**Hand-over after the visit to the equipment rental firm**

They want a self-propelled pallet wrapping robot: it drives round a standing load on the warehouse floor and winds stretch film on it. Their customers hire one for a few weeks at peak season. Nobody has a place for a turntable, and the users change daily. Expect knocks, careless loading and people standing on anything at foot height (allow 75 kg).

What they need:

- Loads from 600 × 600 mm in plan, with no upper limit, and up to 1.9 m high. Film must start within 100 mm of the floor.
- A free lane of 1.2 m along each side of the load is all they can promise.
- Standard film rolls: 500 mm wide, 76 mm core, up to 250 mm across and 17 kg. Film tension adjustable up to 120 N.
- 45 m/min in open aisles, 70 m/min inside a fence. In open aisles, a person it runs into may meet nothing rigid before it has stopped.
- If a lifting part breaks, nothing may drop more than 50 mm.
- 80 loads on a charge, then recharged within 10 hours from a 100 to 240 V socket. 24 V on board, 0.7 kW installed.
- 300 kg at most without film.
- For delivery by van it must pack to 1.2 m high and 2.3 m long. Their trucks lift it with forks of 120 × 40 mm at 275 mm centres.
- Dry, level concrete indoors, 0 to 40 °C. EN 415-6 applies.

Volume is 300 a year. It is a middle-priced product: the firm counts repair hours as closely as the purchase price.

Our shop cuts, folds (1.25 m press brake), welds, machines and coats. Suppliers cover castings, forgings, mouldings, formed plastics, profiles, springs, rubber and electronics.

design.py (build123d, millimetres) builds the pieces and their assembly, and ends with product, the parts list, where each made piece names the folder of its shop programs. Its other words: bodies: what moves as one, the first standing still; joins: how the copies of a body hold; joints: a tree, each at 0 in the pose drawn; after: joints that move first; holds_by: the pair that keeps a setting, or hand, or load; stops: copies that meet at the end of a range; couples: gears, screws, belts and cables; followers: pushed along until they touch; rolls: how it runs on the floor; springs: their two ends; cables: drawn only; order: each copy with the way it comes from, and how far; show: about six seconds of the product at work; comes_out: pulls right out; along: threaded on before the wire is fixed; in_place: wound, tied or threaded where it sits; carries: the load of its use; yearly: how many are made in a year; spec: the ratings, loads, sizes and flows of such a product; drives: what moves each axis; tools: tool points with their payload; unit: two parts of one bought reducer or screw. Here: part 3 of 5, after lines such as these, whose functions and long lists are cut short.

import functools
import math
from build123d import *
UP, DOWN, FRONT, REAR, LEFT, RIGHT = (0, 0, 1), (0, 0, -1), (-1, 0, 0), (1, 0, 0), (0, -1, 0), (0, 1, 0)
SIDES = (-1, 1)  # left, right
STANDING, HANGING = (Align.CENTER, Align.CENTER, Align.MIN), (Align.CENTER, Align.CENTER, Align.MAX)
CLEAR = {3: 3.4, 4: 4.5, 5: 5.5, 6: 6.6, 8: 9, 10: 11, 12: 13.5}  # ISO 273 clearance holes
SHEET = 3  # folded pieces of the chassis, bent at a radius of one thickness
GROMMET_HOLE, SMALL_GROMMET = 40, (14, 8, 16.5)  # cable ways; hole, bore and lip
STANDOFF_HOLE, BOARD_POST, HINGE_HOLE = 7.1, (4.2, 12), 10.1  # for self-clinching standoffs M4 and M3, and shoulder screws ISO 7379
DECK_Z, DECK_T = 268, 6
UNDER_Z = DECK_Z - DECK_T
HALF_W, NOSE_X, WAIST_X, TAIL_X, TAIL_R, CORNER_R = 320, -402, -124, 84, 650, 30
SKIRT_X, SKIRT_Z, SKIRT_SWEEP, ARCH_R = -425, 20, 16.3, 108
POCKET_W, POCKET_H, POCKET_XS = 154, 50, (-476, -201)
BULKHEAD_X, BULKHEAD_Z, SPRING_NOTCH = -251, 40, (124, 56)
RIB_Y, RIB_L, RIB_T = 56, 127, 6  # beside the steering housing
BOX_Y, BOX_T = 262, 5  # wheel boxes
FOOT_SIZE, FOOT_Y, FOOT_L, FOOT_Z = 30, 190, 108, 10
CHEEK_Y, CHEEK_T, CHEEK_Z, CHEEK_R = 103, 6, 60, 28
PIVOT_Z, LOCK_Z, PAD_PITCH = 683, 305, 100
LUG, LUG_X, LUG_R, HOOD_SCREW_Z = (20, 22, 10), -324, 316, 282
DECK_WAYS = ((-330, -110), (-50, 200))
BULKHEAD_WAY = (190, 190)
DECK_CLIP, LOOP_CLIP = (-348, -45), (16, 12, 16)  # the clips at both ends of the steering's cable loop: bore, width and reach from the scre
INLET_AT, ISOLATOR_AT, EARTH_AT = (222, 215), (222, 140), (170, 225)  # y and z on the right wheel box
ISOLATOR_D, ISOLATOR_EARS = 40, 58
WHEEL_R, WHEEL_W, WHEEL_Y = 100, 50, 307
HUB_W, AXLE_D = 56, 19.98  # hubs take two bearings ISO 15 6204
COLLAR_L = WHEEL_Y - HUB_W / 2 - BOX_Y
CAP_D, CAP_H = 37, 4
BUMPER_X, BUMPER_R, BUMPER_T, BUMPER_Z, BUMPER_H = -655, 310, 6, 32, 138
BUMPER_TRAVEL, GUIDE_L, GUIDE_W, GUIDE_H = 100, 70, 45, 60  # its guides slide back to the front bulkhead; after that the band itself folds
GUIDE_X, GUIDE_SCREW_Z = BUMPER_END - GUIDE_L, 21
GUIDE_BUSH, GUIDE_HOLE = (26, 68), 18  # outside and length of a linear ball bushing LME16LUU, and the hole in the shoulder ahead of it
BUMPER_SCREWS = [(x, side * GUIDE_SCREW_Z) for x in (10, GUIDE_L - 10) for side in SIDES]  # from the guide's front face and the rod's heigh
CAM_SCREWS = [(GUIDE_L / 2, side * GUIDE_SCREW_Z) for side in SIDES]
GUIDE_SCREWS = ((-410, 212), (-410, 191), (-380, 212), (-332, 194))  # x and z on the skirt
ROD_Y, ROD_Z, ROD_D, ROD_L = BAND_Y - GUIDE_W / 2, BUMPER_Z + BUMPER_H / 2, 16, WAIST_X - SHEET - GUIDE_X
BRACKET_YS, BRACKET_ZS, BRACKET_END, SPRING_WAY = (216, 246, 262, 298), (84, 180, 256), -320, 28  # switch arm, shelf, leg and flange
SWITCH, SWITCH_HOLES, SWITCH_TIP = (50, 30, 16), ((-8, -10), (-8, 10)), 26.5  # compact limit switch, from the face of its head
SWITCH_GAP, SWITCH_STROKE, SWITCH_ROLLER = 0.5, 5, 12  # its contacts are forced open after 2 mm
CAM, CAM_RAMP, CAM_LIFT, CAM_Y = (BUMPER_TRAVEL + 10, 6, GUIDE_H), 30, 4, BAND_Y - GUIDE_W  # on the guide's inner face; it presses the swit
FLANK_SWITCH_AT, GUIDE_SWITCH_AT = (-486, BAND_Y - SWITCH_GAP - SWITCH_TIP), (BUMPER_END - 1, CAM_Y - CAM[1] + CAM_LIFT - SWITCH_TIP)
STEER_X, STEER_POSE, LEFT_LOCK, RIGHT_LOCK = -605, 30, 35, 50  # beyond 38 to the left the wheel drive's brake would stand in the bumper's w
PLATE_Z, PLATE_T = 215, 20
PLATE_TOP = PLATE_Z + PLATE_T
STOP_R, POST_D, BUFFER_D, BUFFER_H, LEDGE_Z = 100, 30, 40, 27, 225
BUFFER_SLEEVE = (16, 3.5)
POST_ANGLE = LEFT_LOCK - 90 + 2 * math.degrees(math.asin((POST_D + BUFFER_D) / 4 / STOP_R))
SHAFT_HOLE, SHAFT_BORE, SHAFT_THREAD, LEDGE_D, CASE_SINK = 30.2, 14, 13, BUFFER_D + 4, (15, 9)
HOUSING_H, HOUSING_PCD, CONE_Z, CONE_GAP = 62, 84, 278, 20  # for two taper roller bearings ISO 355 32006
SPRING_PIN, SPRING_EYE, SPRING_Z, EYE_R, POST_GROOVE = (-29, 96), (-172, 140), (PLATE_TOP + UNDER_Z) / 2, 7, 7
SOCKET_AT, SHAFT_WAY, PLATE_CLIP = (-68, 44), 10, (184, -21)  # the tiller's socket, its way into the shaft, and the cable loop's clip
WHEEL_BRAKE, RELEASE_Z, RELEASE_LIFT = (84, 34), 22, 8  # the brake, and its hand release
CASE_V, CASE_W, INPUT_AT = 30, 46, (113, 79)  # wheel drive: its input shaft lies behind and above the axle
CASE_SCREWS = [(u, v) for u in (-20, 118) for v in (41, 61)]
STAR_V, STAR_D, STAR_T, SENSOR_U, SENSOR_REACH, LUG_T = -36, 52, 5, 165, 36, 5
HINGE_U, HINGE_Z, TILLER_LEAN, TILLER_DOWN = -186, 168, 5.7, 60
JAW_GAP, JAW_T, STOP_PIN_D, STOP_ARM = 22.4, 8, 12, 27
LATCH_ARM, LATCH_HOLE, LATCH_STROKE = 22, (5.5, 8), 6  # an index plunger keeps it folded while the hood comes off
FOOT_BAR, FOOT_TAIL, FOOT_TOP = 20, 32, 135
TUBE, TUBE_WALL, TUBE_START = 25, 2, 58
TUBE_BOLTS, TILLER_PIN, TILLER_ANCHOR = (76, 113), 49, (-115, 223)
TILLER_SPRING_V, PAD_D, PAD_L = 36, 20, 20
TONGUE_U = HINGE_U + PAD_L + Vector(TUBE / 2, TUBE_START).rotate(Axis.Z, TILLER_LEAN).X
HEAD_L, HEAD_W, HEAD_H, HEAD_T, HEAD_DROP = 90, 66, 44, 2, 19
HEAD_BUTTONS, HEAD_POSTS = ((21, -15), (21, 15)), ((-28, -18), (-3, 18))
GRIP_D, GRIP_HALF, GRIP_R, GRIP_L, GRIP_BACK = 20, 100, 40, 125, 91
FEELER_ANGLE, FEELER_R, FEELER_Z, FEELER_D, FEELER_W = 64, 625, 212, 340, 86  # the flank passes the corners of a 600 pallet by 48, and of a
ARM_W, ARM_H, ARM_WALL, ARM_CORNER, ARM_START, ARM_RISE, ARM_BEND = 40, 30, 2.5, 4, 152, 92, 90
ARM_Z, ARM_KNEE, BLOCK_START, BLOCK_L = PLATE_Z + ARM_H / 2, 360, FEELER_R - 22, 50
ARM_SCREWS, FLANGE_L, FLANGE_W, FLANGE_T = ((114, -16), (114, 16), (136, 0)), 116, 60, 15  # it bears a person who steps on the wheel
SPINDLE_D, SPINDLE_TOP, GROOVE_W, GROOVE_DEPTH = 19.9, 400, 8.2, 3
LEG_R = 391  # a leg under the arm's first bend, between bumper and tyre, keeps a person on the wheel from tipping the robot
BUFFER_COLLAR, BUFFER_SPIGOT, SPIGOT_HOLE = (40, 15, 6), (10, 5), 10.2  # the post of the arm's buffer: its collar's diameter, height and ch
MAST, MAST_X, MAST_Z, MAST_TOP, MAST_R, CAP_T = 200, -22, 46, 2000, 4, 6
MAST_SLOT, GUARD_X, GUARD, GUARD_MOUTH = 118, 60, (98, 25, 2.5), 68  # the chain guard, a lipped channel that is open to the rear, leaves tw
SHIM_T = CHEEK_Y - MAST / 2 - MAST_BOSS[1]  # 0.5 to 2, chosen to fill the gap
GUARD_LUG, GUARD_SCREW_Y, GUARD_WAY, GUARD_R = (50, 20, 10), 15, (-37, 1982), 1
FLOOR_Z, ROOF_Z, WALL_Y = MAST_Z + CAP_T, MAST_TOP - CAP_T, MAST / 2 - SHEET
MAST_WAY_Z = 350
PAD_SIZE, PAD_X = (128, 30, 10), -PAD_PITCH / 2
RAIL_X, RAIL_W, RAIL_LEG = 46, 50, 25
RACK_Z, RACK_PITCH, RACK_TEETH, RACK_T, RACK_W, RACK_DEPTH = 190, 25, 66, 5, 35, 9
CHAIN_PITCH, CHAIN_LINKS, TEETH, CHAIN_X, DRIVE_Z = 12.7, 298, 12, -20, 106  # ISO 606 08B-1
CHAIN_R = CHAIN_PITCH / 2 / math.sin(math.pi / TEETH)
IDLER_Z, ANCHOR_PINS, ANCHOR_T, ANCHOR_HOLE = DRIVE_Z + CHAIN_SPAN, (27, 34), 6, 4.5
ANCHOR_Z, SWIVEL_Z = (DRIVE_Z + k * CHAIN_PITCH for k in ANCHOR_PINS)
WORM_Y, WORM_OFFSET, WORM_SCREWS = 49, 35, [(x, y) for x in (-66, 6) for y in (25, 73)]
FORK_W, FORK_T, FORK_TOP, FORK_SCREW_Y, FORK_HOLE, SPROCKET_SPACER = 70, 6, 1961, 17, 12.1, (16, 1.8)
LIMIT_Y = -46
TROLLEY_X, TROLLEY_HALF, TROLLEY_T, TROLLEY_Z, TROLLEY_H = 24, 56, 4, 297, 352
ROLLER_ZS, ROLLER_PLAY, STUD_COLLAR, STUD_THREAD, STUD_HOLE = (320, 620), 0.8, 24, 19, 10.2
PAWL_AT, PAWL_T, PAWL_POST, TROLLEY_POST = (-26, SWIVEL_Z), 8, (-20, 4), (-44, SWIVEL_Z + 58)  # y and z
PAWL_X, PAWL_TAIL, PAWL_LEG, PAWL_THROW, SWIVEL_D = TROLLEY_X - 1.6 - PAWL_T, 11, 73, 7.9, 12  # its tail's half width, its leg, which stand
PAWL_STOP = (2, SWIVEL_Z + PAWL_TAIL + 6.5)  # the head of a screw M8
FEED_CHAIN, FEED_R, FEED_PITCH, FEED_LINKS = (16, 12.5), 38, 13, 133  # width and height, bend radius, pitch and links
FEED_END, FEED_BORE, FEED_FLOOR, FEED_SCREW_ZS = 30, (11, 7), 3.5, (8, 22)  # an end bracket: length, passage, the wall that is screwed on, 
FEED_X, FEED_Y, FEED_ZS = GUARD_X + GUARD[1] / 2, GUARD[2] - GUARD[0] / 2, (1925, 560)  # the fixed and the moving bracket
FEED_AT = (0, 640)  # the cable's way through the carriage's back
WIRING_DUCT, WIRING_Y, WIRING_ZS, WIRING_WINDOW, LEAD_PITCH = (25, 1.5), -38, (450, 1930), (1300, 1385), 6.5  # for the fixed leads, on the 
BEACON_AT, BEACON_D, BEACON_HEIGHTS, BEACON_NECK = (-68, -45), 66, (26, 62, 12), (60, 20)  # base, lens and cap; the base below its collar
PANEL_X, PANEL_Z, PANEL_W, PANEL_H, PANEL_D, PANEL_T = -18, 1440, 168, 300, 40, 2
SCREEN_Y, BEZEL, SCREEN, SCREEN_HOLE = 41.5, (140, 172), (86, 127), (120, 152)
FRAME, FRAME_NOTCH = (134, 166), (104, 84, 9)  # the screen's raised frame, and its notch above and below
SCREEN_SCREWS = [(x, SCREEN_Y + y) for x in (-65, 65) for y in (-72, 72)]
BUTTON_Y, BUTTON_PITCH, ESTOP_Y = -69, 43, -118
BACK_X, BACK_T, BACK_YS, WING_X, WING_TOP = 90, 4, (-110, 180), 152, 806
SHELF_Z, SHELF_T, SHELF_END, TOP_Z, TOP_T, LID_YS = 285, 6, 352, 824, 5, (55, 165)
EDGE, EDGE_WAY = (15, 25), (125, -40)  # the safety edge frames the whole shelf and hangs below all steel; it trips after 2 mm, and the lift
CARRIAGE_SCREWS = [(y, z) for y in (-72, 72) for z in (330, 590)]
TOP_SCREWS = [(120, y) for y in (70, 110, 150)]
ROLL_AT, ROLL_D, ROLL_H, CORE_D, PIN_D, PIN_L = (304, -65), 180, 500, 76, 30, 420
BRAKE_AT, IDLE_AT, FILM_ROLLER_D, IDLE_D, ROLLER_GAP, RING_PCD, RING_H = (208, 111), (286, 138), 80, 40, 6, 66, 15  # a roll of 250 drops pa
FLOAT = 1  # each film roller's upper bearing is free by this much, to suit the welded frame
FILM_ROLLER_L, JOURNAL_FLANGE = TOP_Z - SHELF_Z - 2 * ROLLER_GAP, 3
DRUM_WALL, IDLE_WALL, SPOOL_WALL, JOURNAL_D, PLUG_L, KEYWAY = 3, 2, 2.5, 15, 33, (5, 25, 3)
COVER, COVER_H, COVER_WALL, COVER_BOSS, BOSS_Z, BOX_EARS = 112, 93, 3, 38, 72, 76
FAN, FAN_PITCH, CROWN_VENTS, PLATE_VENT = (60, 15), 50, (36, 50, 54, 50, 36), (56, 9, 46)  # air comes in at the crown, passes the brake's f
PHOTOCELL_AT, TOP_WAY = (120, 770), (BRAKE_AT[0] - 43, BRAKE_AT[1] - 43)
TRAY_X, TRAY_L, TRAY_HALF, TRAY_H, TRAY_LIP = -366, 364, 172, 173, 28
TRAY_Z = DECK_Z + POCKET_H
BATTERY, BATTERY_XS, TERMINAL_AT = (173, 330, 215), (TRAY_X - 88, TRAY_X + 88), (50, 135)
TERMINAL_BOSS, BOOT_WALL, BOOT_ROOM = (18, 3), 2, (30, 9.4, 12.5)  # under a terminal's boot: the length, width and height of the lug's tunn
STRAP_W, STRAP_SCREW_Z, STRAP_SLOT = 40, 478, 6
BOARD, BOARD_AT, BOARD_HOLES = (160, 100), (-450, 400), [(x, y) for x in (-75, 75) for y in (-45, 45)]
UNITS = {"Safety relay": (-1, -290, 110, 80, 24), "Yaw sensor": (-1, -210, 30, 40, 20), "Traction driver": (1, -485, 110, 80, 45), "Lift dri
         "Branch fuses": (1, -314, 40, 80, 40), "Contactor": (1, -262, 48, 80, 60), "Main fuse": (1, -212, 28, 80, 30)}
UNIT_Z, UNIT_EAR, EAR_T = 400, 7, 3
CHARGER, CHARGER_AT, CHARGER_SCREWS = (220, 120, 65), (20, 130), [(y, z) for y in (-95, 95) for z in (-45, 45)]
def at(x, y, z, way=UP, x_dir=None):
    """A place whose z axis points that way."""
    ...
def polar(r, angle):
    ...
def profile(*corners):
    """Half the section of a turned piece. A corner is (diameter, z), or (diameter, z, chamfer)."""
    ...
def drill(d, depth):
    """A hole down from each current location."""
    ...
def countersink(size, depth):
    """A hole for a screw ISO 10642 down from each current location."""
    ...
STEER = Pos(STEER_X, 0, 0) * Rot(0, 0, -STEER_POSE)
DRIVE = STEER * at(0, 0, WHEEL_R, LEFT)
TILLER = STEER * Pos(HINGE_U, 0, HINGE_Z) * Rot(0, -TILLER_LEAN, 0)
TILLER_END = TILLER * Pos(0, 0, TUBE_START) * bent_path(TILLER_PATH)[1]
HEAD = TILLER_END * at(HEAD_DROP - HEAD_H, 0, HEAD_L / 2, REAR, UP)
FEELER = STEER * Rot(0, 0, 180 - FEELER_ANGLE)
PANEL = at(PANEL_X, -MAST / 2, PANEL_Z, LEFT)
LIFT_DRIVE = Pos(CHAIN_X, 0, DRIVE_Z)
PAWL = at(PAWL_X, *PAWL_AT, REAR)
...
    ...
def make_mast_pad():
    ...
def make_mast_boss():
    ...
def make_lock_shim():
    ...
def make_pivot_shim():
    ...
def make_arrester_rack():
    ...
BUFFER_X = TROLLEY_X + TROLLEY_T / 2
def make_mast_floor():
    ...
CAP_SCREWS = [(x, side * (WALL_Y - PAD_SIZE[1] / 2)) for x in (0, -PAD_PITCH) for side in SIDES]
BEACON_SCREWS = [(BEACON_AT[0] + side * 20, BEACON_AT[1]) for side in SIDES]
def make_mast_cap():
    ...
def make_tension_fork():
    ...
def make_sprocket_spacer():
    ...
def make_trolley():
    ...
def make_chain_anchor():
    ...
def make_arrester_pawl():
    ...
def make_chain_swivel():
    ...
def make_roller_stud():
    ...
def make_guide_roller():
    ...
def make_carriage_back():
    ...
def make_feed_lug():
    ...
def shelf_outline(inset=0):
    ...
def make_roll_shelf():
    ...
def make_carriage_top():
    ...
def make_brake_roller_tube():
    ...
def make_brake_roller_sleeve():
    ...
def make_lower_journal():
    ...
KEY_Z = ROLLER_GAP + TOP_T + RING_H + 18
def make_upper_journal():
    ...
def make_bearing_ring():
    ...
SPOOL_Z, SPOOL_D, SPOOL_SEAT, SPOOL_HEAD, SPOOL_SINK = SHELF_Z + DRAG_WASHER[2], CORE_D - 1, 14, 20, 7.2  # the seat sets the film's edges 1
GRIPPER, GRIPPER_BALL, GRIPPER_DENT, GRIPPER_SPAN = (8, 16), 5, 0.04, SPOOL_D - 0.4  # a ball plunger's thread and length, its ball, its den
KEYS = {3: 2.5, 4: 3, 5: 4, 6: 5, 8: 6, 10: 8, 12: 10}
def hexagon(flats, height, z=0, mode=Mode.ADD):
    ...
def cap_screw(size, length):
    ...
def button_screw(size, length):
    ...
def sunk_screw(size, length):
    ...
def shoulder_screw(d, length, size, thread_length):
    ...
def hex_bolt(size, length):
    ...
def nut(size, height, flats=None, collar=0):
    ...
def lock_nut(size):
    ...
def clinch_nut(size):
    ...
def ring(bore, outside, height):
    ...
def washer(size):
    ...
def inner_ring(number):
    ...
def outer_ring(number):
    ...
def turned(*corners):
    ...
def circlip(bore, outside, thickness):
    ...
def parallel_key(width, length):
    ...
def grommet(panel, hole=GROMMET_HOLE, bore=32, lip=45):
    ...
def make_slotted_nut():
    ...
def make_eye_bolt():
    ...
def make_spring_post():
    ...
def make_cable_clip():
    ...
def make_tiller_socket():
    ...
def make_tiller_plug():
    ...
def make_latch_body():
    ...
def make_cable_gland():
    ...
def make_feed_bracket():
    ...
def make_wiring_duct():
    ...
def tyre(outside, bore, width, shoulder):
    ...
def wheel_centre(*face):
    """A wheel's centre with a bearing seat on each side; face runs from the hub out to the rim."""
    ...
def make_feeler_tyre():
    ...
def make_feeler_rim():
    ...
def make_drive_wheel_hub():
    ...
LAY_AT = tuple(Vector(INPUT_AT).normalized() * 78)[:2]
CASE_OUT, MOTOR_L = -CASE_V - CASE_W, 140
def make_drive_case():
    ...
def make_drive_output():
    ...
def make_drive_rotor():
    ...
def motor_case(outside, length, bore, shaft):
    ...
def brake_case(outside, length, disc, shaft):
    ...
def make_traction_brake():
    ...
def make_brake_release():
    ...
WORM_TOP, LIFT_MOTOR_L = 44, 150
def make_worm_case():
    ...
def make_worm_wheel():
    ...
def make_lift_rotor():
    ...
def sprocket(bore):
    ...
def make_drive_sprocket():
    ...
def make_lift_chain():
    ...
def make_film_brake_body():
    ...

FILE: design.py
def make_core_gripper():
    size, length = GRIPPER
    with BuildPart() as plunger:  # its spring and the rolled rim that keeps the ball are left out
        revolve(profile((0, -length), (size, -length, 0.8), (size, 0, 0.8), (0, 0)), Axis.Z)
        drill(GRIPPER_BALL + 0.04, length - 4)
        hexagon(KEYS[5], 3, -length, Mode.SUBTRACT)
    return plunger.part


def make_gripper_ball():
    with BuildPart() as ball:  # it stands as the film's core presses it in
        with Locations((0, 0, (CORE_D - GRIPPER_SPAN - GRIPPER_BALL) / 2 + GRIPPER_DENT)):
            Sphere(GRIPPER_BALL / 2)
    return ball.part


def make_star_knob():
    with BuildPart() as knob:
        with BuildSketch(Plane.XY.offset(13)) as star:
            Circle(20)
            with PolarLocations(22.4, 7):
                Circle(6, mode=Mode.SUBTRACT)
            fillet(star.vertices(), 2.4)
        extrude(amount=13)
        chamfer(knob.edges().group_by(Axis.Z)[-1], 1.2)
        Cylinder(7, 13, align=STANDING)
        Cylinder(4, 25, align=HANGING)
    return knob.part


# Electrical units

def make_battery():
    with BuildPart() as battery:
        Box(*BATTERY, align=STANDING)
        fillet(battery.edges().filter_by(Axis.Z), 8)
        with Locations(*[(TERMINAL_AT[0], side * TERMINAL_AT[1], BATTERY[2] + TERMINAL_BOSS[1]) for side in SIDES]):
            Cylinder(TERMINAL_BOSS[0] / 2, TERMINAL_BOSS[1], align=HANGING)
            drill(8, 13)
    return battery.part


def make_terminal_boot():
    length, width, height = BOOT_ROOM
    with BuildPart() as boot:  # stretched over the terminal's boss, it stands on the lid and covers bolt, lug and the end of the cable
        Cylinder(TERMINAL_BOSS[0] / 2 + BOOT_WALL, height + BOOT_WALL, align=STANDING)
        Box(length, width + 2 * BOOT_WALL, height + BOOT_WALL, align=(Align.MIN, Align.CENTER, Align.MIN))
        fillet(boot.edges().group_by(Axis.Z)[-1], 1.5)
        Cylinder(TERMINAL_BOSS[0] / 2 - 0.4, height, align=STANDING, mode=Mode.SUBTRACT)
        Box(length, width, height, align=(Align.MIN, Align.CENTER, Align.MIN), mode=Mode.SUBTRACT)
    return boot.part


def wall_unit(width, height, depth, ears, ear_thickness, fins=0):
    """A cased unit with a screw ear above and below it."""
    with BuildPart() as unit:
        Box(width, height, depth, align=STANDING)
        chamfer(unit.edges().group_by(Axis.Z)[-1], 2)
        with BuildSketch():
            SlotCenterToCenter(ears, 13, rotation=90)
            with GridLocations(0, ears, 1, 2):
                Circle(CLEAR[4] / 2, mode=Mode.SUBTRACT)
        extrude(amount=ear_thickness)
        if fins:
            with Locations((0, 0, depth)), GridLocations(10, 0, fins, 1):
                Box(6, height, 16, mode=Mode.SUBTRACT)
    return unit.part


def switchgear(name, fins=0):
    _, _, width, height, depth = UNITS[name]
    return wall_unit(width, height, depth, height + 2 * UNIT_EAR, EAR_T, fins)


def make_charger():
    with BuildPart() as charger:
        Box(*CHARGER, align=STANDING)
        with Locations((0, 0, CHARGER[2])), GridLocations(12, 0, 16, 1):
            Box(7, CHARGER[1], 24, mode=Mode.SUBTRACT)
        with Locations(*[at(x, y, 0, DOWN) for x, y in CHARGER_SCREWS]):
            drill(5, 10)
    return charger.part


def make_appliance_inlet():
    with BuildPart() as inlet:
        with BuildSketch():
            RectangleRounded(31, 36, 2)
            SlotCenterToCenter(40, 10)
            make_hull()
        extrude(amount=3)
        with BuildSketch():
            RectangleRounded(27.1, 31.6, 2.3)
        extrude(amount=-24)
        with BuildSketch(Plane.XY.offset(3)):
            Polygon((-12.3, -3.3), (12.3, -3.3), (12.3, 8.3), (7.3, 13.3), (-7.3, 13.3), (-12.3, 8.3), align=None)
        extrude(amount=-16.5, mode=Mode.SUBTRACT)
        with Locations((-7, 3, -14), (7, 3, -14), (0, 7, -14)):
            Box(2, 4, 15.5, align=STANDING)
            Box(0.8, 6.3, 18, align=HANGING)
        with Locations((-20, 0, 3), (20, 0, 3)):
            countersink(3, 3)
    return inlet.part


def make_isolator():
    with BuildPart() as switch:
        with BuildSketch():
            Circle(ISOLATOR_D / 2 + 4)
            SlotCenterToCenter(ISOLATOR_EARS, 14, rotation=90)
            make_hull()
            with GridLocations(0, ISOLATOR_EARS, 1, 2):
                Circle(CLEAR[4] / 2, mode=Mode.SUBTRACT)
        extrude(amount=4)
        Cylinder(ISOLATOR_D / 2, 39, align=HANGING)
        Cylinder(11, 12, align=STANDING)
        with Locations((0, 0, 12)):
            Box(8, 20, 13, align=STANDING)  # key
        with Locations((0, -12, -39), (0, 12, -39)):
            Cylinder(5, 10, align=HANGING)
    return switch.part


def make_inlet_boot():
    with BuildPart() as boot:  # stretched over the inlet, it covers the tabs and grips the cord
        with BuildSketch(Plane.XY.offset(-BOX_T - 1)):
            RectangleRounded(31, 35.5, 4)
        extrude(amount=-42)
        with Locations((0, 3, -BOX_T - 43)):
            Cylinder(7, 16, align=HANGING)
        with BuildSketch():
            RectangleRounded(25.6, 30, 2.3)
        extrude(amount=-BOX_T - 41, mode=Mode.SUBTRACT)
        with Locations((0, 3, 0)):
            drill(10, 80)
    return boot.part


def make_isolator_boot():
    with BuildPart() as boot:  # stretched over the isolator
        revolve(profile((ISOLATOR_D - 2, -20), (ISOLATOR_D + 4, -20), (ISOLATOR_D + 4, -60, 2), (0, -60), (0, -58), (ISOLATOR_D - 2, -58)), Axis.Z)
        with GridLocations(0, 24, 1, 2):
            drill(9, 60)
    return boot.part


def make_limit_switch():
    with BuildPart() as body:  # the plunger points along x
        Box(*SWITCH, align=(Align.MAX, Align.CENTER, Align.MIN))
        with Locations(at(8, 0, SWITCH[2] / 2, REAR)):
            Cylinder(6, 8, align=HANGING)
            drill(8.1, 24)
        with Locations(*[(x, y, SWITCH[2]) for x, y in SWITCH_HOLES]):
            drill(CLEAR[4], SWITCH[2])
    return body.part


def make_switch_plunger():
    with BuildPart() as plunger:  # its roller is drawn in one with it
        with Locations((-SWITCH_ROLLER / 2, 0, 0)):
            Cylinder(SWITCH_ROLLER / 2, 5)
        with Locations(at(-SWITCH_ROLLER / 2 - 2, 0, 0, FRONT)):
            Cylinder(4, SWITCH_TIP + 8 - SWITCH_STROKE, align=STANDING)
    return plunger.part


def make_safety_edge():
    with BuildPart() as edge:
        with BuildSketch():
            add(shelf_outline())
            add(shelf_outline(EDGE[0]), mode=Mode.SUBTRACT)
        extrude(amount=-EDGE[1])
    return edge.part


def make_screen_case():
    with BuildPart() as case:
        with BuildSketch():
            RectangleRounded(*BEZEL, 7)
        extrude(amount=6)
        chamfer(case.edges().group_by(Axis.Z)[-1], 2)
        with BuildSketch():
            RectangleRounded(SCREEN_HOLE[0] - 1, SCREEN_HOLE[1] - 1, 3)
        extrude(amount=-26)
        with Locations((0, 0, 6)):
            Box(*SCREEN, 1, align=HANGING, mode=Mode.SUBTRACT)
        with Locations(*[at(x, y - SCREEN_Y, 0, DOWN) for x, y in SCREEN_SCREWS]):
            drill(3, 4.5)
    return case.part


def make_screen_frame():
    with BuildPart() as frame:
        with BuildSketch():
            RectangleRounded(*FRAME, 4)
            Rectangle(*SCREEN, mode=Mode.SUBTRACT)
            mouth, floor, depth = FRAME_NOTCH
            with PolarLocations(FRAME[1] / 2, 2, 90):
                Polygon((0, -mouth / 2), (0, mouth / 2), (-depth, floor / 2), (-depth, -floor / 2), align=None, mode=Mode.SUBTRACT)
        extrude(amount=1.5)
    return frame.part


def block(length, width, height):
    with BuildPart() as part:
        Box(length, width, height, align=STANDING)
    return part.part


def make_stop_contacts():
    with BuildPart() as contacts:
        Box(29.5, 29.5, 6, align=HANGING)
        with Locations((-5, 0, -6), (5, 0, -6)):
            Box(9.7, 38, 28, align=HANGING)
    return contacts.part


def mushroom(outside, top, stem_foot):
    """A domed button on its stem."""
    with BuildPart() as head:
        with Locations((0, 0, top)):
            Cylinder(outside / 2, 19, align=HANGING)
        fillet(head.edges().group_by(Axis.Z)[-1], 9.5)
        with Locations((0, 0, stem_foot)):
            Cylinder(9, top - stem_foot - 10, align=STANDING)
    return head.part


def make_beacon_base():
    with BuildPart() as base:
        revolve(profile((0, 0), (BEACON_NECK[0], 0), BEACON_NECK, (BEACON_D, BEACON_NECK[1], 1), (BEACON_D, BEACON_HEIGHTS[0], 1.5), (0, BEACON_HEIGHTS[0])), Axis.Z)
        with Locations(*[at(x - BEACON_AT[0], 0, 0, DOWN) for x, _ in BEACON_SCREWS]):
            drill(5, 12)
    return base.part


# Places of the pieces that repeat
AXLES = [at(0, side * BOX_Y, WHEEL_R, (0, side, 0)) for side in SIDES]
REAR_HUBS = [place * Pos(0, 0, COLLAR_L + HUB_W / 2) for place in AXLES]
FEELER_HUB = FEELER * at(FEELER_R, 0, FEELER_Z, DOWN)
HUBS = [*REAR_HUBS, FEELER_HUB]
HUB_BEARINGS = [place * Pos(0, 0, z) for place in HUBS for z in (-HUB_W / 2, HUB_W / 2 - 14)]
FLIP = Rot(180, 0, 0)
GUIDES = [Pos(GUIDE_X, side * ROD_Y, ROD_Z) * Rot(90 + 90 * side, 0, 0) for side in SIDES]
SWITCHES = [at(x, side * y, BRACKET_ZS[0], UP, (0, side, 0)) for x, y in (GUIDE_SWITCH_AT, FLANK_SWITCH_AT) for side in SIDES]
PLUNGERS = [place * Pos(SWITCH_TIP, 0, SWITCH[2] / 2) for place in SWITCHES]
CAMS = [place * Pos(GUIDE_L, GUIDE_W / 2, 0) for place in GUIDES]
BAND_SCREWS = [at(GUIDE_X + x, side * BUMPER_R, ROD_Z + z, (0, side, 0)) for side in SIDES for x, z in BUMPER_SCREWS]
RODS = [at(GUIDE_X, side * ROD_Y, ROD_Z, REAR) for side in SIDES]
CONES = [at(STEER_X, 0, CONE_Z + 17, DOWN), at(STEER_X, 0, CONE_Z + 17 + CONE_GAP)]
BUFFER_POST = at(ARM_STOP.X, ARM_STOP.Y, UNDER_Z, DOWN)
BUFFERS = [STEER * Pos(0, -STOP_R, LEDGE_Z), BUFFER_POST * Pos(0, 0, BUFFER_COLLAR[1])]
EYE = at(*SPRING_EYE, SPRING_Z, FRONT, UP)
INPUT = DRIVE * Pos(*INPUT_AT)
BRAKE = INPUT * at(0, 0, CASE_OUT - MOTOR_L, DOWN)
CLIPS = [STEER * at(*PLATE_CLIP, PLATE_Z, DOWN, RIGHT), at(*DECK_CLIP, UNDER_Z, DOWN)]
SOCKET = STEER * at(*SOCKET_AT, PLATE_Z, DOWN)
LATCH = STEER * at(LATCH_AT.X, JAW_GAP / 2 + JAW_T, LATCH_AT.Z, RIGHT)
SPRING_BOLTS = [TILLER * at(0, 0, TILLER_PIN, (0, side, 0)) for side in SIDES] + [STEER * at(TILLER_ANCHOR[0], 0, TILLER_ANCHOR[1], (0, side, 0)) for side in SIDES]
HINGE = STEER * at(HINGE_U, 0, HINGE_Z, RIGHT)
KNOB = FEELER * at(FEELER_R + SPINDLE_D / 2 - GROOVE_DEPTH + 25, 0, ARM_Z + ARM_RISE, REAR)
MAST_BOLTS = [at(x, side * (CHEEK_Y + CHEEK_T), z, (0, side, 0)) for side in SIDES for x, z in ((0, PIVOT_Z), (0, LOCK_Z), (-PAD_PITCH, LOCK_Z))]
SPROCKET, IDLER = at(CHAIN_X, 0, DRIVE_Z, LEFT), at(CHAIN_X, 0, IDLER_Z, LEFT)
WORM = LIFT_DRIVE * Pos(-WORM_OFFSET, WORM_Y, 0)
# Inductive sensors: wheel pulses, lower limit and upper limit, each from its bracket's back; then how far its face stands out
SENSORS = [STEER * at(SENSOR_U + LUG_T, STAR_V, PLATE_Z - SENSOR_REACH, FRONT), at(0, LIMIT_Y, FLOOR_Z + SENSOR_REACH, REAR), at(0, -LIMIT_Y, ROOF_Z - SENSOR_REACH, REAR, LEFT)]
SENSOR_FACES = [place * Pos(0, 0, reach) for place, reach in zip(SENSORS, (SENSOR_U + 3 - INPUT_AT[0] - STAR_D / 2, TROLLEY_X - 2.5, TROLLEY_X - 2.5))]
STUDS = [at(RAIL_X, side * TROLLEY_HALF, z, (0, side, 0)) for side in SIDES for z in ROLLER_ZS] + [at(*IDLE_AT, SHELF_Z), at(*IDLE_AT, TOP_Z, DOWN)]
RINGS = [at(*BRAKE_AT, SHELF_Z - SHELF_T, DOWN), at(*BRAKE_AT, TOP_Z + TOP_T)]
FAN_SCREWS = [RINGS[1] * Pos(x * FAN_PITCH / 2, y * FAN_PITCH / 2, COVER_H) for x in SIDES for y in SIDES]
SPOOL = Pos(*ROLL_AT, SPOOL_Z)
ROLLER_BEARINGS = [place * Pos(0, 0, STUD_COLLAR + FLOAT * (place is STUDS[-1])) for place in STUDS]
JOURNAL_BEARINGS = [RINGS[0] * Pos(0, 0, 2 * FLOAT), RINGS[1] * Pos(0, 0, FLOAT)]
FEED_ENDS = [Pos(FEED_X, FEED_Y + 2 * FEED_R * k, z) for k, z in enumerate(FEED_ZS)]
WIRING = Pos(MAST_X - WALL_Y + WIRING_DUCT[0] / 2, WIRING_Y, 0)
JUNCTION = at(BACK_X + BACK_T, *FEED_AT, REAR)
PHOTOCELL = at(PHOTOCELL_AT[0], BACK_YS[1], PHOTOCELL_AT[1], RIGHT)
FACE = PANEL * Pos(0, 0, PANEL_D + PANEL_T)
ESTOP = FACE * Pos(0, ESTOP_Y, 1)

HEAD_TOP = [HEAD * at(x, y, 0, DOWN) for x, y in HEAD_BUTTONS]
BATTERIES = [Pos(x, 0, TRAY_Z + SHEET) * Rot(0, 0, turn) for x, turn in zip(BATTERY_XS, (180, 0))]
# Terminals: the two ends of the series link, then minus and plus. They stand at the pack's corners, further apart than a spanner reaches, and their lugs point outward.
TERMINALS = [Pos(x + end * TERMINAL_AT[0], side * TERMINAL_AT[1], TRAY_Z + SHEET + BATTERY[2] + TERMINAL_BOSS[1]) * Rot(0, 0, 90 * side) for side in SIDES for end, x in zip(SIDES, BATTERY_XS)]
WALL = {name: at(x, side * TRAY_HALF, UNIT_Z, (0, side, 0)) for name, (side, x, *_) in UNITS.items()}
UNIT_SCREWS = [WALL[name] * Pos(0, end * (unit[3] / 2 + UNIT_EAR)) for name, unit in UNITS.items() for end in SIDES]
STRAP_SCREWS = [at(x, side * TRAY_HALF, STRAP_SCREW_Z, (0, side, 0)) for side in SIDES for x in BATTERY_XS]
BOARD_WALL = at(BOARD_AT[0], SHEET - TRAY_HALF, BOARD_AT[1], LEFT)
INLET, EARTH = at(TAIL_X, *INLET_AT, REAR), at(TAIL_X - BOX_T - 1, *EARTH_AT, FRONT, DOWN)


def between(hooks, pin):
    """The place of a tension spring whose hooks go round pins that lie along pin."""
    way = hooks[1] - hooks[0]
    return Plane(hooks[0], x_dir=Vector(pin).cross(way), z_dir=way).location


def along(place, way):
    """A direction of that place, in the product."""
    return [round(v, 5) for v in (place * Pos(way)).position - place.position]


def spot(place, *point):
    """A point of that place, in the product."""
    return [round(v, 3) for v in (place * Pos(*point or (0, 0, 0))).position]


if __name__ == "__main__":
    assembly = Compound(children=[
        Pos(0, 0, UNDER_Z) * make_deck(),  # Deck-1
        Pos(0, 0, SKIRT_Z) * make_left_skirt(),  # Left skirt-1
        Pos(0, 0, SKIRT_Z) * make_right_skirt(),  # Right skirt-1
        at(BULKHEAD_X, 0, 0, REAR) * make_front_bulkhead(),  # Front bulkhead-1
        at(WAIST_X - SHEET, 0, 0, REAR) * make_rear_bulkhead(),  # Rear bulkhead-1
        Pos(0, 0, SKIRT_Z) * make_left_wheel_box(),  # Left wheel box-1
        Pos(0, 0, SKIRT_Z) * make_right_wheel_box(),  # Right wheel box-1
        *[Pos(TAIL_X, side * (FOOT_Y + FOOT_L / 2), FOOT_Z) * make_anti_tip_foot() for side in SIDES],  # Anti-tip foot
        *[at(0, y, 0, LEFT) * make_mast_cheek() for y in (-CHEEK_Y, CHEEK_Y + CHEEK_T)],  # Mast cheek
        at(POCKET_XS[0], 0, TRAY_Z, DOWN) * make_front_fork_pocket(),  # Front fork pocket-1
        at(POCKET_XS[1], 0, TRAY_Z, DOWN) * make_rear_fork_pocket(),  # Rear fork pocket-1
        *[at(POCKET_XS[0] - POCKET_W / 2, y, DECK_Z, LEFT) * make_deck_rib() for y in (-RIB_Y, RIB_Y + RIB_T)],  # Deck rib
        *[place * Pos(0, DECK_Z - HOOD_SCREW_Z, LUG_R) * make_hood_lug() for place in HOOD_SCREWS],  # Hood lug
        Pos(STEER_X, 0, UNDER_Z) * Pos(*polar(STOP_R, POST_ANGLE)) * make_stop_post(),  # Stop post-1
        BUFFER_POST * make_buffer_post(),  # Buffer post-1
        Pos(TRAY_X, 0, TRAY_Z) * make_battery_tray(),  # Battery tray-1
        *[Pos(x, y, UNDER_Z) * grommet(DECK_T) for x, y in DECK_WAYS],  # Deck grommet
        *[at(x, y, z, REAR) * grommet(SHEET) for x, y, z in ((BULKHEAD_X, -BULKHEAD_WAY[0], BULKHEAD_WAY[1]), (WAIST_X - SHEET, *BULKHEAD_WAY), (MAST_X - MAST / 2, 0, MAST_WAY_Z))],  # Wall grommet
        Pos(0, 0, 0) * make_hood(),  # Hood-1
        *[place * Pos(0, 0, HALF_W - 0.45) * washer(5) for place in HOOD_SCREWS],  # Hood washer
        *[place * Pos(0, 0, HALF_W + 0.55) * button_screw(5, 12) for place in HOOD_SCREWS],  # Hood screw

        *[place * make_stub_axle() for place in AXLES],  # Stub axle
        *[place * FLIP * Pos(0, 0, BOX_T) * washer(16) for place in AXLES],  # Axle washer
        *[place * FLIP * Pos(0, 0, BOX_T + 3) * lock_nut(16) for place in AXLES],  # Axle nut
        *[place * tyre(2 * WHEEL_R, 160, WHEEL_W, 10) for place in REAR_HUBS],  # Rear tyre
        *[place * wheel_centre((62, 28), (66, 16), (84, 16), (90, 6), (144, 6), (152, 24), (160, 24)) for place in REAR_HUBS],  # Rear wheel centre
        *[place * inner_ring(6204) for place in HUB_BEARINGS],  # Hub bearing inner
        *[place * outer_ring(6204) for place in HUB_BEARINGS],  # Hub bearing outer
        *[place * make_bearing_spacer() for place in HUBS],  # Bearing spacer
        *[place * make_axle_cap() for place in [*[hub * Pos(0, 0, HUB_W / 2) for hub in HUBS], SPOOL * Pos(0, 0, PIN_L)]],  # Axle cap
        *[place * Pos(0, 0, CAP_H) * button_screw(10, 20) for place in [*[hub * Pos(0, 0, HUB_W / 2) for hub in HUBS], SPOOL * Pos(0, 0, PIN_L)]],  # Axle screw

        Pos(BUMPER_X, 0, BUMPER_Z) * make_bumper_band(),  # Bumper band-1
        *[place * make_bumper_cam() for place in CAMS],  # Bumper cam
        Pos(0, 0, 0) * make_left_bumper_bracket(),  # Left bumper bracket-1
        Pos(0, 0, 0) * make_right_bumper_bracket(),  # Right bumper bracket-1
        *[place * ring(6.4, 18, 1.6) for place in BAND_SCREWS],  # Band washer
        *[place * Pos(0, 0, 1.6) * button_screw(6, 25) for place in BAND_SCREWS],  # Band screw
        *[place * make_bumper_guide() for place in GUIDES],  # Bumper guide
        *[place * Pos(0, 0, GUIDE_L - GUIDE_BUSH[1]) * ring(ROD_D + 0.04, *GUIDE_BUSH) for place in RODS],  # Guide bush
        *[place * at(x, GUIDE_W / 2 + CAM[1], z, RIGHT) * button_screw(6, 20) for place in GUIDES for x, z in CAM_SCREWS],  # Cam screw
        *[at(x, side * HALF_W, z, (0, side, 0)) * button_screw(6, 8) for side in SIDES for x, z in GUIDE_SCREWS],  # Guide screw
        *[place * make_bumper_rod() for place in RODS],  # Bumper rod
        *[place * Pos(0, 0, GUIDE_L) * make_bumper_spring() for place in RODS],  # Bumper spring
        *[place * end * button_screw(8, 16) for place in RODS for end in (FLIP * Pos(0, 0, SHEET), Pos(0, 0, ROD_L + SHEET))],  # Rod screw
        *[place * make_limit_switch() for place in SWITCHES],  # Bumper switch
        *[place * make_switch_plunger() for place in PLUNGERS],  # Bumper switch plunger
        *[place * Pos(x, y, SWITCH[2]) * cap_screw(4, 20) for place in SWITCHES for x, y in SWITCH_HOLES],  # Switch screw

        Pos(STEER_X, 0, DECK_Z) * make_steering_housing(),  # Steering housing-1
        *[at(STEER_X, 0, UNDER_Z, DOWN) * Pos(*polar(HOUSING_PCD / 2, 30 + 60 * k)) * sunk_screw(6, 16) for k in range(6)],  # Housing screw
        *[place * Pos(0, 0, -2) * circlip(48.6, 58, 2) for place in CONES],  # Housing circlip
        *[place * turned((44.2, 0), (55, 0, 0.6), (55, 13), (51.6, 13)) for place in CONES],  # Steering bearing cup
        *[place * turned((30, 0), (38, 0), (38, 2), (45.2, 2), (51.8, 13.6), (44, 15), (44, 17), (30, 17, 0.6)) for place in CONES],  # Steering bearing cone
        Pos(STEER_X, 0, DECK_Z + 0.5) * turned((43, 0), (62, 0, 0.7), (62, 7), (56, 7), (56, 2), (44, 2), (44, 6.6), (43, 6.6), (40, 5), (43, 2)),  # Steering seal-1
        STEER * Pos(0, 0, CONE_Z + 2 * 17 + CONE_GAP) * make_slotted_nut(),  # Steering nut-1
        STEER * Pos(0, 0, PLATE_Z) * make_steering_plate(),  # Steering plate-1
        STEER * Pos(0, 0, PLATE_TOP) * make_steering_shaft(),  # Steering shaft-1
        *[place * turned((BUFFER_SLEEVE[0], 0), (BUFFER_D, 0, 1), (BUFFER_D, BUFFER_H, 1), (BUFFER_SLEEVE[0], BUFFER_H)) for place in BUFFERS],  # Steering buffer
        BUFFERS[0] * make_buffer_sleeve(),  # Buffer sleeve-1
        BUFFERS[0] * Pos(0, 0, BUFFER_H) * ring(8.4, 24, 2),  # Buffer washer-1
        BUFFERS[0] * Pos(0, 0, BUFFER_H + 2) * hex_bolt(8, 40),  # Plate buffer bolt-1
        BUFFERS[1] * Pos(0, 0, BUFFER_H) * washer(10),  # Post washer-1
        BUFFERS[1] * Pos(0, 0, BUFFER_H + 2) * button_screw(10, 16),  # Deck buffer bolt-1
        STEER * Pos(*SPRING_PIN, PLATE_TOP) * make_spring_post(),  # Steering spring post-1
        *[place * make_cable_clip() for place in CLIPS],  # Cable clip
        *[place * Pos(0, 0, 1.6) * button_screw(5, 8) for place in CLIPS],  # Clip screw
        SOCKET * make_tiller_socket(),  # Tiller socket-1
        SOCKET * Pos(0, 0, 5) * make_tiller_plug(),  # Tiller plug-1
        EYE * make_eye_bolt(),  # Eye bolt-1
        *[place * nut(8, 6.8) for place in (at(WAIST_X - SHEET, SPRING_EYE[1], SPRING_Z, FRONT), at(WAIST_X, SPRING_EYE[1], SPRING_Z, REAR))],  # Eye nut
        between(STEERING_HOOKS, UP) * make_steering_spring(),  # Steering spring-1

        DRIVE * make_drive_case(),  # Drive gear case-1
        DRIVE * make_drive_output(),  # Drive output shaft-1
        DRIVE * Pos(*LAY_AT) * turned((0, -73.8), (15, -73.8), (15, -69), (99, -69), (99, -56), (25, -56), (25, -38), (15, -38), (15, -32.2), (0, -32.2)),  # Drive layshaft-1
        INPUT * make_drive_rotor(),  # Traction rotor-1
        INPUT * at(0, 0, CASE_OUT, DOWN) * motor_case(102, MOTOR_L, 72, 12.1),  # Traction motor-1
        BRAKE * make_traction_brake(),  # Traction brake-1
        BRAKE * Pos(0, 0, RELEASE_Z) * make_brake_release(),  # Brake release-1
        *[STEER * Pos(u, v, PLATE_TOP - CASE_SINK[1]) * cap_screw(8, 25) for u, v in CASE_SCREWS],  # Drive screw
        DRIVE * at(6.5, 0, -4, REAR, UP) * parallel_key(6, 32),  # Wheel key-1
        DRIVE * make_drive_wheel_hub(),  # Drive wheel hub-1
        DRIVE * tyre(2 * WHEEL_R, 172, WHEEL_W, 5),  # Drive tyre-1
        DRIVE * Pos(0, 0, 17) * ring(8.4, 24, 2),  # Wheel washer-1
        DRIVE * Pos(0, 0, 19) * cap_screw(8, 20),  # Wheel screw-1
        INPUT * Pos(0, 0, -STAR_V - STAR_T / 2) * make_pulse_star(),  # Pulse star-1
        INPUT * Pos(0, 0, -STAR_V + STAR_T / 2) * ring(5.3, 15, 1),  # Star washer-1
        INPUT * Pos(0, 0, -STAR_V + STAR_T / 2 + 1) * cap_screw(5, 12),  # Star screw-1
        *[place * make_sensor_bracket() for place in SENSORS],  # Sensor bracket
        *[place * turned((0, -50), (10.5, -50, 1), (10.5, -44), (12, -44), (12, 0, 0.5), (0, 0)) for place in SENSOR_FACES],  # Inductive sensor
        *[place * FLIP * nut(12, 4, 17) for place in SENSORS],  # Sensor nut

        STEER * at(0, -JAW_GAP / 2, 0, LEFT) * make_tiller_cheek(),  # Tiller cheek-1
        STEER * at(0, JAW_GAP / 2 + JAW_T, 0, LEFT) * make_latch_cheek(),  # Latch cheek-1
        LATCH * make_latch_body(),  # Tiller latch-1
        LATCH * turned((0, -JAW_T), (5, -JAW_T, 0.5), (5, 16 + LATCH_STROKE), (12, 16 + LATCH_STROKE), (12, 30), (21, 32), (21, 37, 1.5), (0, 37)),  # Tiller latch pin-1
        STEER * at(TILLER_STOP.X, 0, TILLER_STOP.Z, RIGHT) * make_tiller_stop_pin(),  # Tiller stop pin-1
        STEER * at(TONGUE_U, 0, PLATE_Z + PLATE_T / 2, FRONT) * turned((0, -18), (6, -18), (6, 0), (PAD_D, 0), (PAD_D, PAD_L), (0, PAD_L)),  # Tiller pad-1
        TILLER * make_tiller_foot(),  # Tiller foot-1
        *[TILLER * at(0, side * FOOT_BAR / 2, 0, (0, side, 0)) * turned((10.04, -8), (12.04, -8, 0.4), (12.04, 0), (18, 0), (18, 1), (10.04, 1)) for side in SIDES],  # Tiller bush
        HINGE * Pos(0, 0, JAW_GAP / 2 + JAW_T) * ring(10.5, 18, 1.6),  # Hinge washer-1
        HINGE * Pos(0, 0, JAW_GAP / 2 + JAW_T + 1.6) * shoulder_screw(10, 40, 8, 13),  # Hinge screw-1
        HINGE * FLIP * Pos(0, 0, JAW_GAP / 2 + JAW_T) * washer(8),  # Hinge nut washer-1
        HINGE * FLIP * Pos(0, 0, JAW_GAP / 2 + JAW_T + 1.6) * lock_nut(8),  # Hinge nut-1
        *[place * Pos(0, 0, TILLER_SPRING_V + 5.5) * hex_bolt(8, 40) for place in SPRING_BOLTS[:2]],  # Tiller spring bolt
        *[place * Pos(0, 0, TILLER_SPRING_V + 5.5) * hex_bolt(8, 30) for place in SPRING_BOLTS[2:]],  # Spring anchor bolt
        *[place * Pos(0, 0, v) * nut(8, 6.8) for place, v in zip(SPRING_BOLTS, 2 * [FOOT_BAR / 2] + 2 * [JAW_GAP / 2 + JAW_T])],  # Spring bolt nut
        *[between(hooks, along(STEER, RIGHT)) * make_tiller_spring() for hooks in TILLER_HOOKS],  # Tiller spring
        TILLER * Pos(0, 0, TUBE_START) * make_tiller_tube(),  # Tiller tube-1
        *[TILLER * at(0, side * TUBE / 2, z, (0, side, 0)) * washer(6) for side in SIDES for z in TUBE_BOLTS],  # Tiller washer
        *[TILLER * at(0, -TUBE / 2 - 1.6, z, LEFT) * cap_screw(6, 40) for z in TUBE_BOLTS],  # Tiller screw
        *[TILLER * at(0, TUBE / 2 + 1.6, z, RIGHT) * lock_nut(6) for z in TUBE_BOLTS],  # Tiller nut
        *[TILLER_END * at(0, side * TUBE / 2, -GRIP_BACK, (0, side, 0), UP) * make_tiller_grip() for side in SIDES],  # Tiller grip
        HEAD * make_tiller_head(),  # Tiller head-1
        HEAD * at(-HEAD_L / 2, 0, HEAD_H - HEAD_DROP, REAR) * grommet(HEAD_T, *SMALL_GROMMET),  # Tiller grommet-1
        *[HEAD * Pos(x, y) * ring(4, STANDOFF_HOLE, HEAD_H) for x, y in HEAD_POSTS],  # Head standoff
        HEAD * Pos(0, 0, HEAD_H) * make_tiller_head_cover(),  # Tiller head cover-1
        *[HEAD * Pos(x, y, HEAD_H + HEAD_T) * button_screw(4, 10) for x, y in HEAD_POSTS],  # Head screw
        *[place * turned((0, -36), (19, -36), (19, -14), (22, -14), (22, 0), (29, 0), (29, 9, 1.5), (23.4, 9), (23.4, 2), (0, 2)) for place in HEAD_TOP],  # Drive button body
        *[place * turned((0, 5), (23.2, 5), (23.2, 11, 1.5), (0, 11)) for place in HEAD_TOP],  # Drive button
        *[place * FLIP * Pos(0, 0, HEAD_T) * ring(22, 28, 6) for place in HEAD_TOP],  # Drive button nut

        FEELER * at(ARM_START, 0, ARM_Z, REAR, UP) * make_feeler_arm(),  # Feeler arm-1
        FEELER * Pos(0, 0, PLATE_Z - FLANGE_T) * make_feeler_flange(),  # Feeler flange-1
        FEELER * Pos(LEG_R, 0, FOOT_Z) * make_feeler_leg(),  # Feeler leg-1
        *[FEELER * at(r, across, PLATE_Z - FLANGE_T, DOWN) * cap_screw(8, 30) for r, across in ARM_SCREWS],  # Arm screw
        FEELER * Pos(FEELER_R, 0, ARM_Z + ARM_RISE) * make_feeler_block(),  # Feeler block-1
        FEELER * Pos(FEELER_R, 0, SPINDLE_FOOT) * make_feeler_spindle(),  # Feeler spindle-1
        KNOB * make_star_knob(),  # Star knob-1
        FEELER_HUB * make_feeler_tyre(),  # Feeler tyre-1
        FEELER_HUB * make_feeler_rim(),  # Feeler rim-1

        Pos(MAST_X, 0, MAST_Z) * make_mast(),  # Mast-1
        *[Pos(RAIL_X, side * WALL_Y, FLOOR_Z) * Rot(0, 0, 90 + 90 * side) * make_mast_rail() for side in SIDES],  # Mast rail
        *[place * make_mast_pad() for place in [*[at(PAD_X, side * WALL_Y, z, (0, side, 0)) for side in SIDES for z in (LOCK_Z, PIVOT_Z)], *[at(PAD_X, y, ROOF_Z) for _, y in CAP_SCREWS[:2]]]],  # Mast pad
        at(RAIL_X - RAIL_W / 2 - RACK_T, -WALL_Y, RACK_Z, REAR) * make_arrester_rack(),  # Arrester rack-1
        WIRING * Pos(0, 0, WIRING_ZS[0]) * make_wiring_duct(),  # Wiring duct-1
        Pos(0, 0, MAST_Z) * make_mast_floor(),  # Mast floor-1
        Pos(0, 0, ROOF_Z) * make_mast_cap(),  # Mast cap-1
        *[at(GUARD_X, 0, z, REAR) * make_guard_lug() for z in GUARD_SCREW_ZS],  # Guard lug
        Pos(GUARD_X, 0, GUARD_Z) * make_chain_guard(),  # Chain guard-1
        *[at(GUARD_X + GUARD[2], side * GUARD_SCREW_Y, z, REAR) * button_screw(5, 12) for z in GUARD_SCREW_ZS for side in SIDES],  # Guard screw
        at(GUARD_X, *GUARD_WAY, REAR) * grommet(GUARD[2], *SMALL_GROMMET),  # Guard grommet-1
        *[place * make_feed_bracket() for place in FEED_ENDS],  # Energy chain bracket
        *[FEED_ENDS[0] * at(0, -GUARD[2], z, LEFT) * sunk_screw(3, 6) for z in FEED_SCREW_ZS],  # Fixed end screw
        *[Pos(x, y, MAST_TOP) * button_screw(10, 16) for x, y in CAP_SCREWS],  # Cap screw
        *[at(x, side * MAST / 2, z, (0, side, 0)) * make_mast_boss() for side in SIDES for x in (0, -PAD_PITCH) for z in (LOCK_Z, PIVOT_Z)],  # Mast boss
        *[at(0, side * (CHEEK_Y - SHIM_T), LOCK_Z, (0, side, 0)) * make_lock_shim() for side in SIDES],  # Lock shim
        *[at(0, side * (CHEEK_Y - SHIM_T), PIVOT_Z, (0, side, 0)) * make_pivot_shim() for side in SIDES],  # Pivot shim
        *[place * washer(10) for place in MAST_BOLTS],  # Mast washer
        *[place * Pos(0, 0, 2) * hex_bolt(10, 25) for place in MAST_BOLTS],  # Mast bolt
        *[place * turned((6, 0), (PAD_D, 0), (PAD_D, PAD_L), (0, PAD_L), (0, 8), (6, 8)) for place in (at(BUFFER_X, 0, FLOOR_Z), at(BUFFER_X, 0, ROOF_Z, DOWN))],  # Lift buffer
        *[place * button_screw(6, 12) for place in (at(BUFFER_X, 0, MAST_Z, DOWN), at(BUFFER_X, 0, MAST_TOP))],  # Lift buffer screw
        LIFT_DRIVE * make_worm_case(),  # Worm gear case-1
        SPROCKET * make_worm_wheel(),  # Worm wheel-1
        WORM * make_lift_rotor(),  # Lift rotor-1
        WORM * Pos(0, 0, WORM_TOP) * motor_case(72, LIFT_MOTOR_L, 50, 10.1),  # Lift motor-1
        WORM * Pos(0, 0, WORM_TOP + LIFT_MOTOR_L) * brake_case(60, 28, 46, 10.5),  # Lift brake-1
        WORM * Pos(0, 0, WORM_TOP + LIFT_MOTOR_L + 28) * turned((0, 0), (50, 0), (50, 14, 2), (0, 14)),  # Lift encoder-1
        *[at(x, y, MAST_Z, DOWN) * cap_screw(6, 16) for x, y in WORM_SCREWS],  # Gearmotor screw
        SPROCKET * at(5, 0, 10, REAR, UP) * parallel_key(5, 20),  # Sprocket key-1
        SPROCKET * make_drive_sprocket(),  # Drive sprocket-1
        SPROCKET * at(16, 0, 13, REAR) * turned((0, -6), (6, -6, 0.6), (6, 0), (3, 0), (3, -3), (0, -3)),  # Sprocket set screw-1
        SPROCKET * make_lift_chain(),  # Lift chain-1
        IDLER * sprocket(17.3),  # Top sprocket-1
        IDLER * turned((12, -4), (20, -4), (20, -3.7), (17.1, -3.7), (17.1, 3.7), (20, 3.7), (20, 4), (12, 4)),  # Top sprocket bearing-1
        *[at(CHAIN_X, side * 4, IDLER_Z, (0, side, 0)) * make_sprocket_spacer() for side in SIDES],  # Sprocket spacer
        Pos(CHAIN_X, 0, IDLER_Z) * make_tension_fork(),  # Tension fork-1
        IDLER * Pos(0, 0, FORK_W / 2) * shoulder_screw(12, FORK_W, 10, 16),  # Sprocket axle-1
        IDLER * FLIP * Pos(0, 0, FORK_W / 2) * lock_nut(10),  # Sprocket axle nut-1
        *[Pos(CHAIN_X, side * FORK_SCREW_Y, MAST_TOP) * hex_bolt(6, 45) for side in SIDES],  # Tension bolt
        *[at(CHAIN_X, side * FORK_SCREW_Y, ROOF_Z, DOWN) * nut(6, 5.2) for side in SIDES],  # Tension nut
        Pos(*BEACON_AT, MAST_TOP) * make_beacon_base(),  # Beacon base-1
        Pos(*BEACON_AT, MAST_TOP + BEACON_HEIGHTS[0]) * turned((0, 0), (62, 0), (62, 8), (64, 9), (64, BEACON_HEIGHTS[1] - 9), (62, BEACON_HEIGHTS[1] - 8), (62, BEACON_HEIGHTS[1]), (0, BEACON_HEIGHTS[1])),  # Beacon lens-1
        Pos(*BEACON_AT, MAST_TOP + sum(BEACON_HEIGHTS[:2])) * turned((0, 0), (BEACON_D, 0), (BEACON_D, BEACON_HEIGHTS[2], 3), (0, BEACON_HEIGHTS[2])),  # Beacon cap-1
        *[at(x, y, ROOF_Z, DOWN) * washer(5) for x, y in BEACON_SCREWS],  # Beacon washer
        *[at(x, y, ROOF_Z - 1, DOWN) * cap_screw(5, 16) for x, y in BEACON_SCREWS],  # Beacon screw

        Pos(0, 0, TROLLEY_Z) * make_trolley(),  # Trolley-1
        at(CHAIN_X + CHAIN_R, ANCHOR_T / 2, ANCHOR_Z, LEFT) * make_chain_anchor(),  # Chain anchor-1
        *[place * make_roller_stud() for place in STUDS],  # Roller stud
        *[place * FLIP * Pos(0, 0, plate) * lock_nut(10) for place, plate in zip(STUDS, 4 * [TROLLEY_T] + [SHELF_T, TOP_T])],  # Stud nut
        *[place * inner_ring(6001) for place in ROLLER_BEARINGS],  # Roller bearing inner
        *[place * outer_ring(6001) for place in ROLLER_BEARINGS],  # Roller bearing outer
        *[place * Pos(0, 0, STUD_COLLAR) * make_guide_roller() for place in STUDS[:4]],  # Guide roller
        *[place * Pos(0, 0, STUD_COLLAR + 8.05) * circlip(11.5, 16, 1) for place in STUDS[:4]],  # Roller circlip
        PAWL * make_arrester_pawl(),  # Arrester pawl-1
        PAWL * Pos(0, 0, PAWL_T) * ring(10.5, 18, 1.6),  # Pawl washer-1
        at(TROLLEY_X - 10, *PAWL_AT, FRONT) * shoulder_screw(10, 10, 8, 13),  # Pawl screw-1
        *[at(TROLLEY_X + TROLLEY_T, *place, REAR) * nut(8, 6.8) for place in (PAWL_AT, PAWL_STOP)],  # Pawl nut
        at(PAWL_X + PAWL_T, 0, SWIVEL_Z, FRONT) * make_chain_swivel(),  # Chain swivel-1
        at(TROLLEY_X, *PAWL_STOP, FRONT) * cap_screw(8, 16),  # Pawl stop-1
        PAWL * at(*PAWL_POST, -8, DOWN) * cap_screw(4, 16),  # Pawl post-1
        at(PAWL.position.X - 8, *TROLLEY_POST, FRONT) * cap_screw(4, 25),  # Trolley post-1
        *[place * nut(4, 3.2) for place in (PAWL * at(*PAWL_POST, 0, DOWN), at(TROLLEY_X, *TROLLEY_POST, FRONT))],  # Post lock nut
        between(PAWL_HOOKS, REAR) * make_pawl_spring(),  # Pawl spring-1

        *[at(BACK_X - TROLLEY_T, y, z, FRONT) * clinch_nut(6) for y, z in CARRIAGE_SCREWS],  # Carriage nut

        at(BACK_X, 0, 0, REAR) * make_carriage_back(),  # Carriage back-1
        *[at(BACK_X + BACK_T, y, z, REAR) * cap_screw(6, 12) for y, z in CARRIAGE_SCREWS],  # Carriage screw
        FEED_ENDS[1] * at(0, 0, 0, LEFT) * make_feed_lug(),  # Feed lug-1
        *[FEED_ENDS[1] * at(0, -SHEET, z, LEFT) * cap_screw(3, 6) for z in FEED_SCREW_ZS],  # Moving end screw
        Pos(0, 0, SHELF_Z) * make_roll_shelf(),  # Roll shelf-1
        Pos(0, 0, SHELF_Z - SHELF_T) * make_safety_edge(),  # Safety edge-1
        Pos(*EDGE_WAY, SHELF_Z) * make_cable_gland(),  # Shelf gland-1
        Pos(0, 0, TOP_Z) * make_carriage_top(),  # Carriage top-1
        *[Pos(x, y, TOP_Z + TOP_T) * button_screw(6, 20) for x, y in TOP_SCREWS],  # Top screw
        *[at(x, y, TOP_Z - BACK_T, DOWN) * lock_nut(6) for x, y in TOP_SCREWS],  # Top nut
        at(*TOP_WAY, TOP_Z, DOWN) * make_cable_gland(),  # Brake gland-1
        Pos(*BRAKE_AT, SHELF_Z + ROLLER_GAP + JOURNAL_FLANGE) * make_brake_roller_tube(),  # Brake roller tube-1
        Pos(*BRAKE_AT, SHELF_Z + ROLLER_GAP) * make_brake_roller_sleeve(),  # Brake roller sleeve-1
        at(*BRAKE_AT, SHELF_Z + ROLLER_GAP, DOWN) * make_lower_journal(),  # Lower journal-1
        at(*BRAKE_AT, TOP_Z - ROLLER_GAP) * make_upper_journal(),  # Upper journal-1
        *[place * make_bearing_ring() for place in RINGS],  # Bearing ring
        *[place * inner_ring(6202) for place in JOURNAL_BEARINGS],  # Journal bearing inner
        *[place * outer_ring(6202) for place in JOURNAL_BEARINGS],  # Journal bearing outer
        *[RINGS[0] * Pos(*polar(RING_PCD / 2, 120 * k), RING_H) * button_screw(5, 20) for k in range(3)],  # Ring screw
        at(*BRAKE_AT, TOP_Z - ROLLER_GAP) * at(JOURNAL_D / 2 - KEYWAY[2], 0, KEY_Z, REAR, UP) * parallel_key(*KEYWAY[:2]),  # Brake key-1
        RINGS[1] * Pos(0, 0, RING_H) * make_film_brake_body(),  # Film brake-1
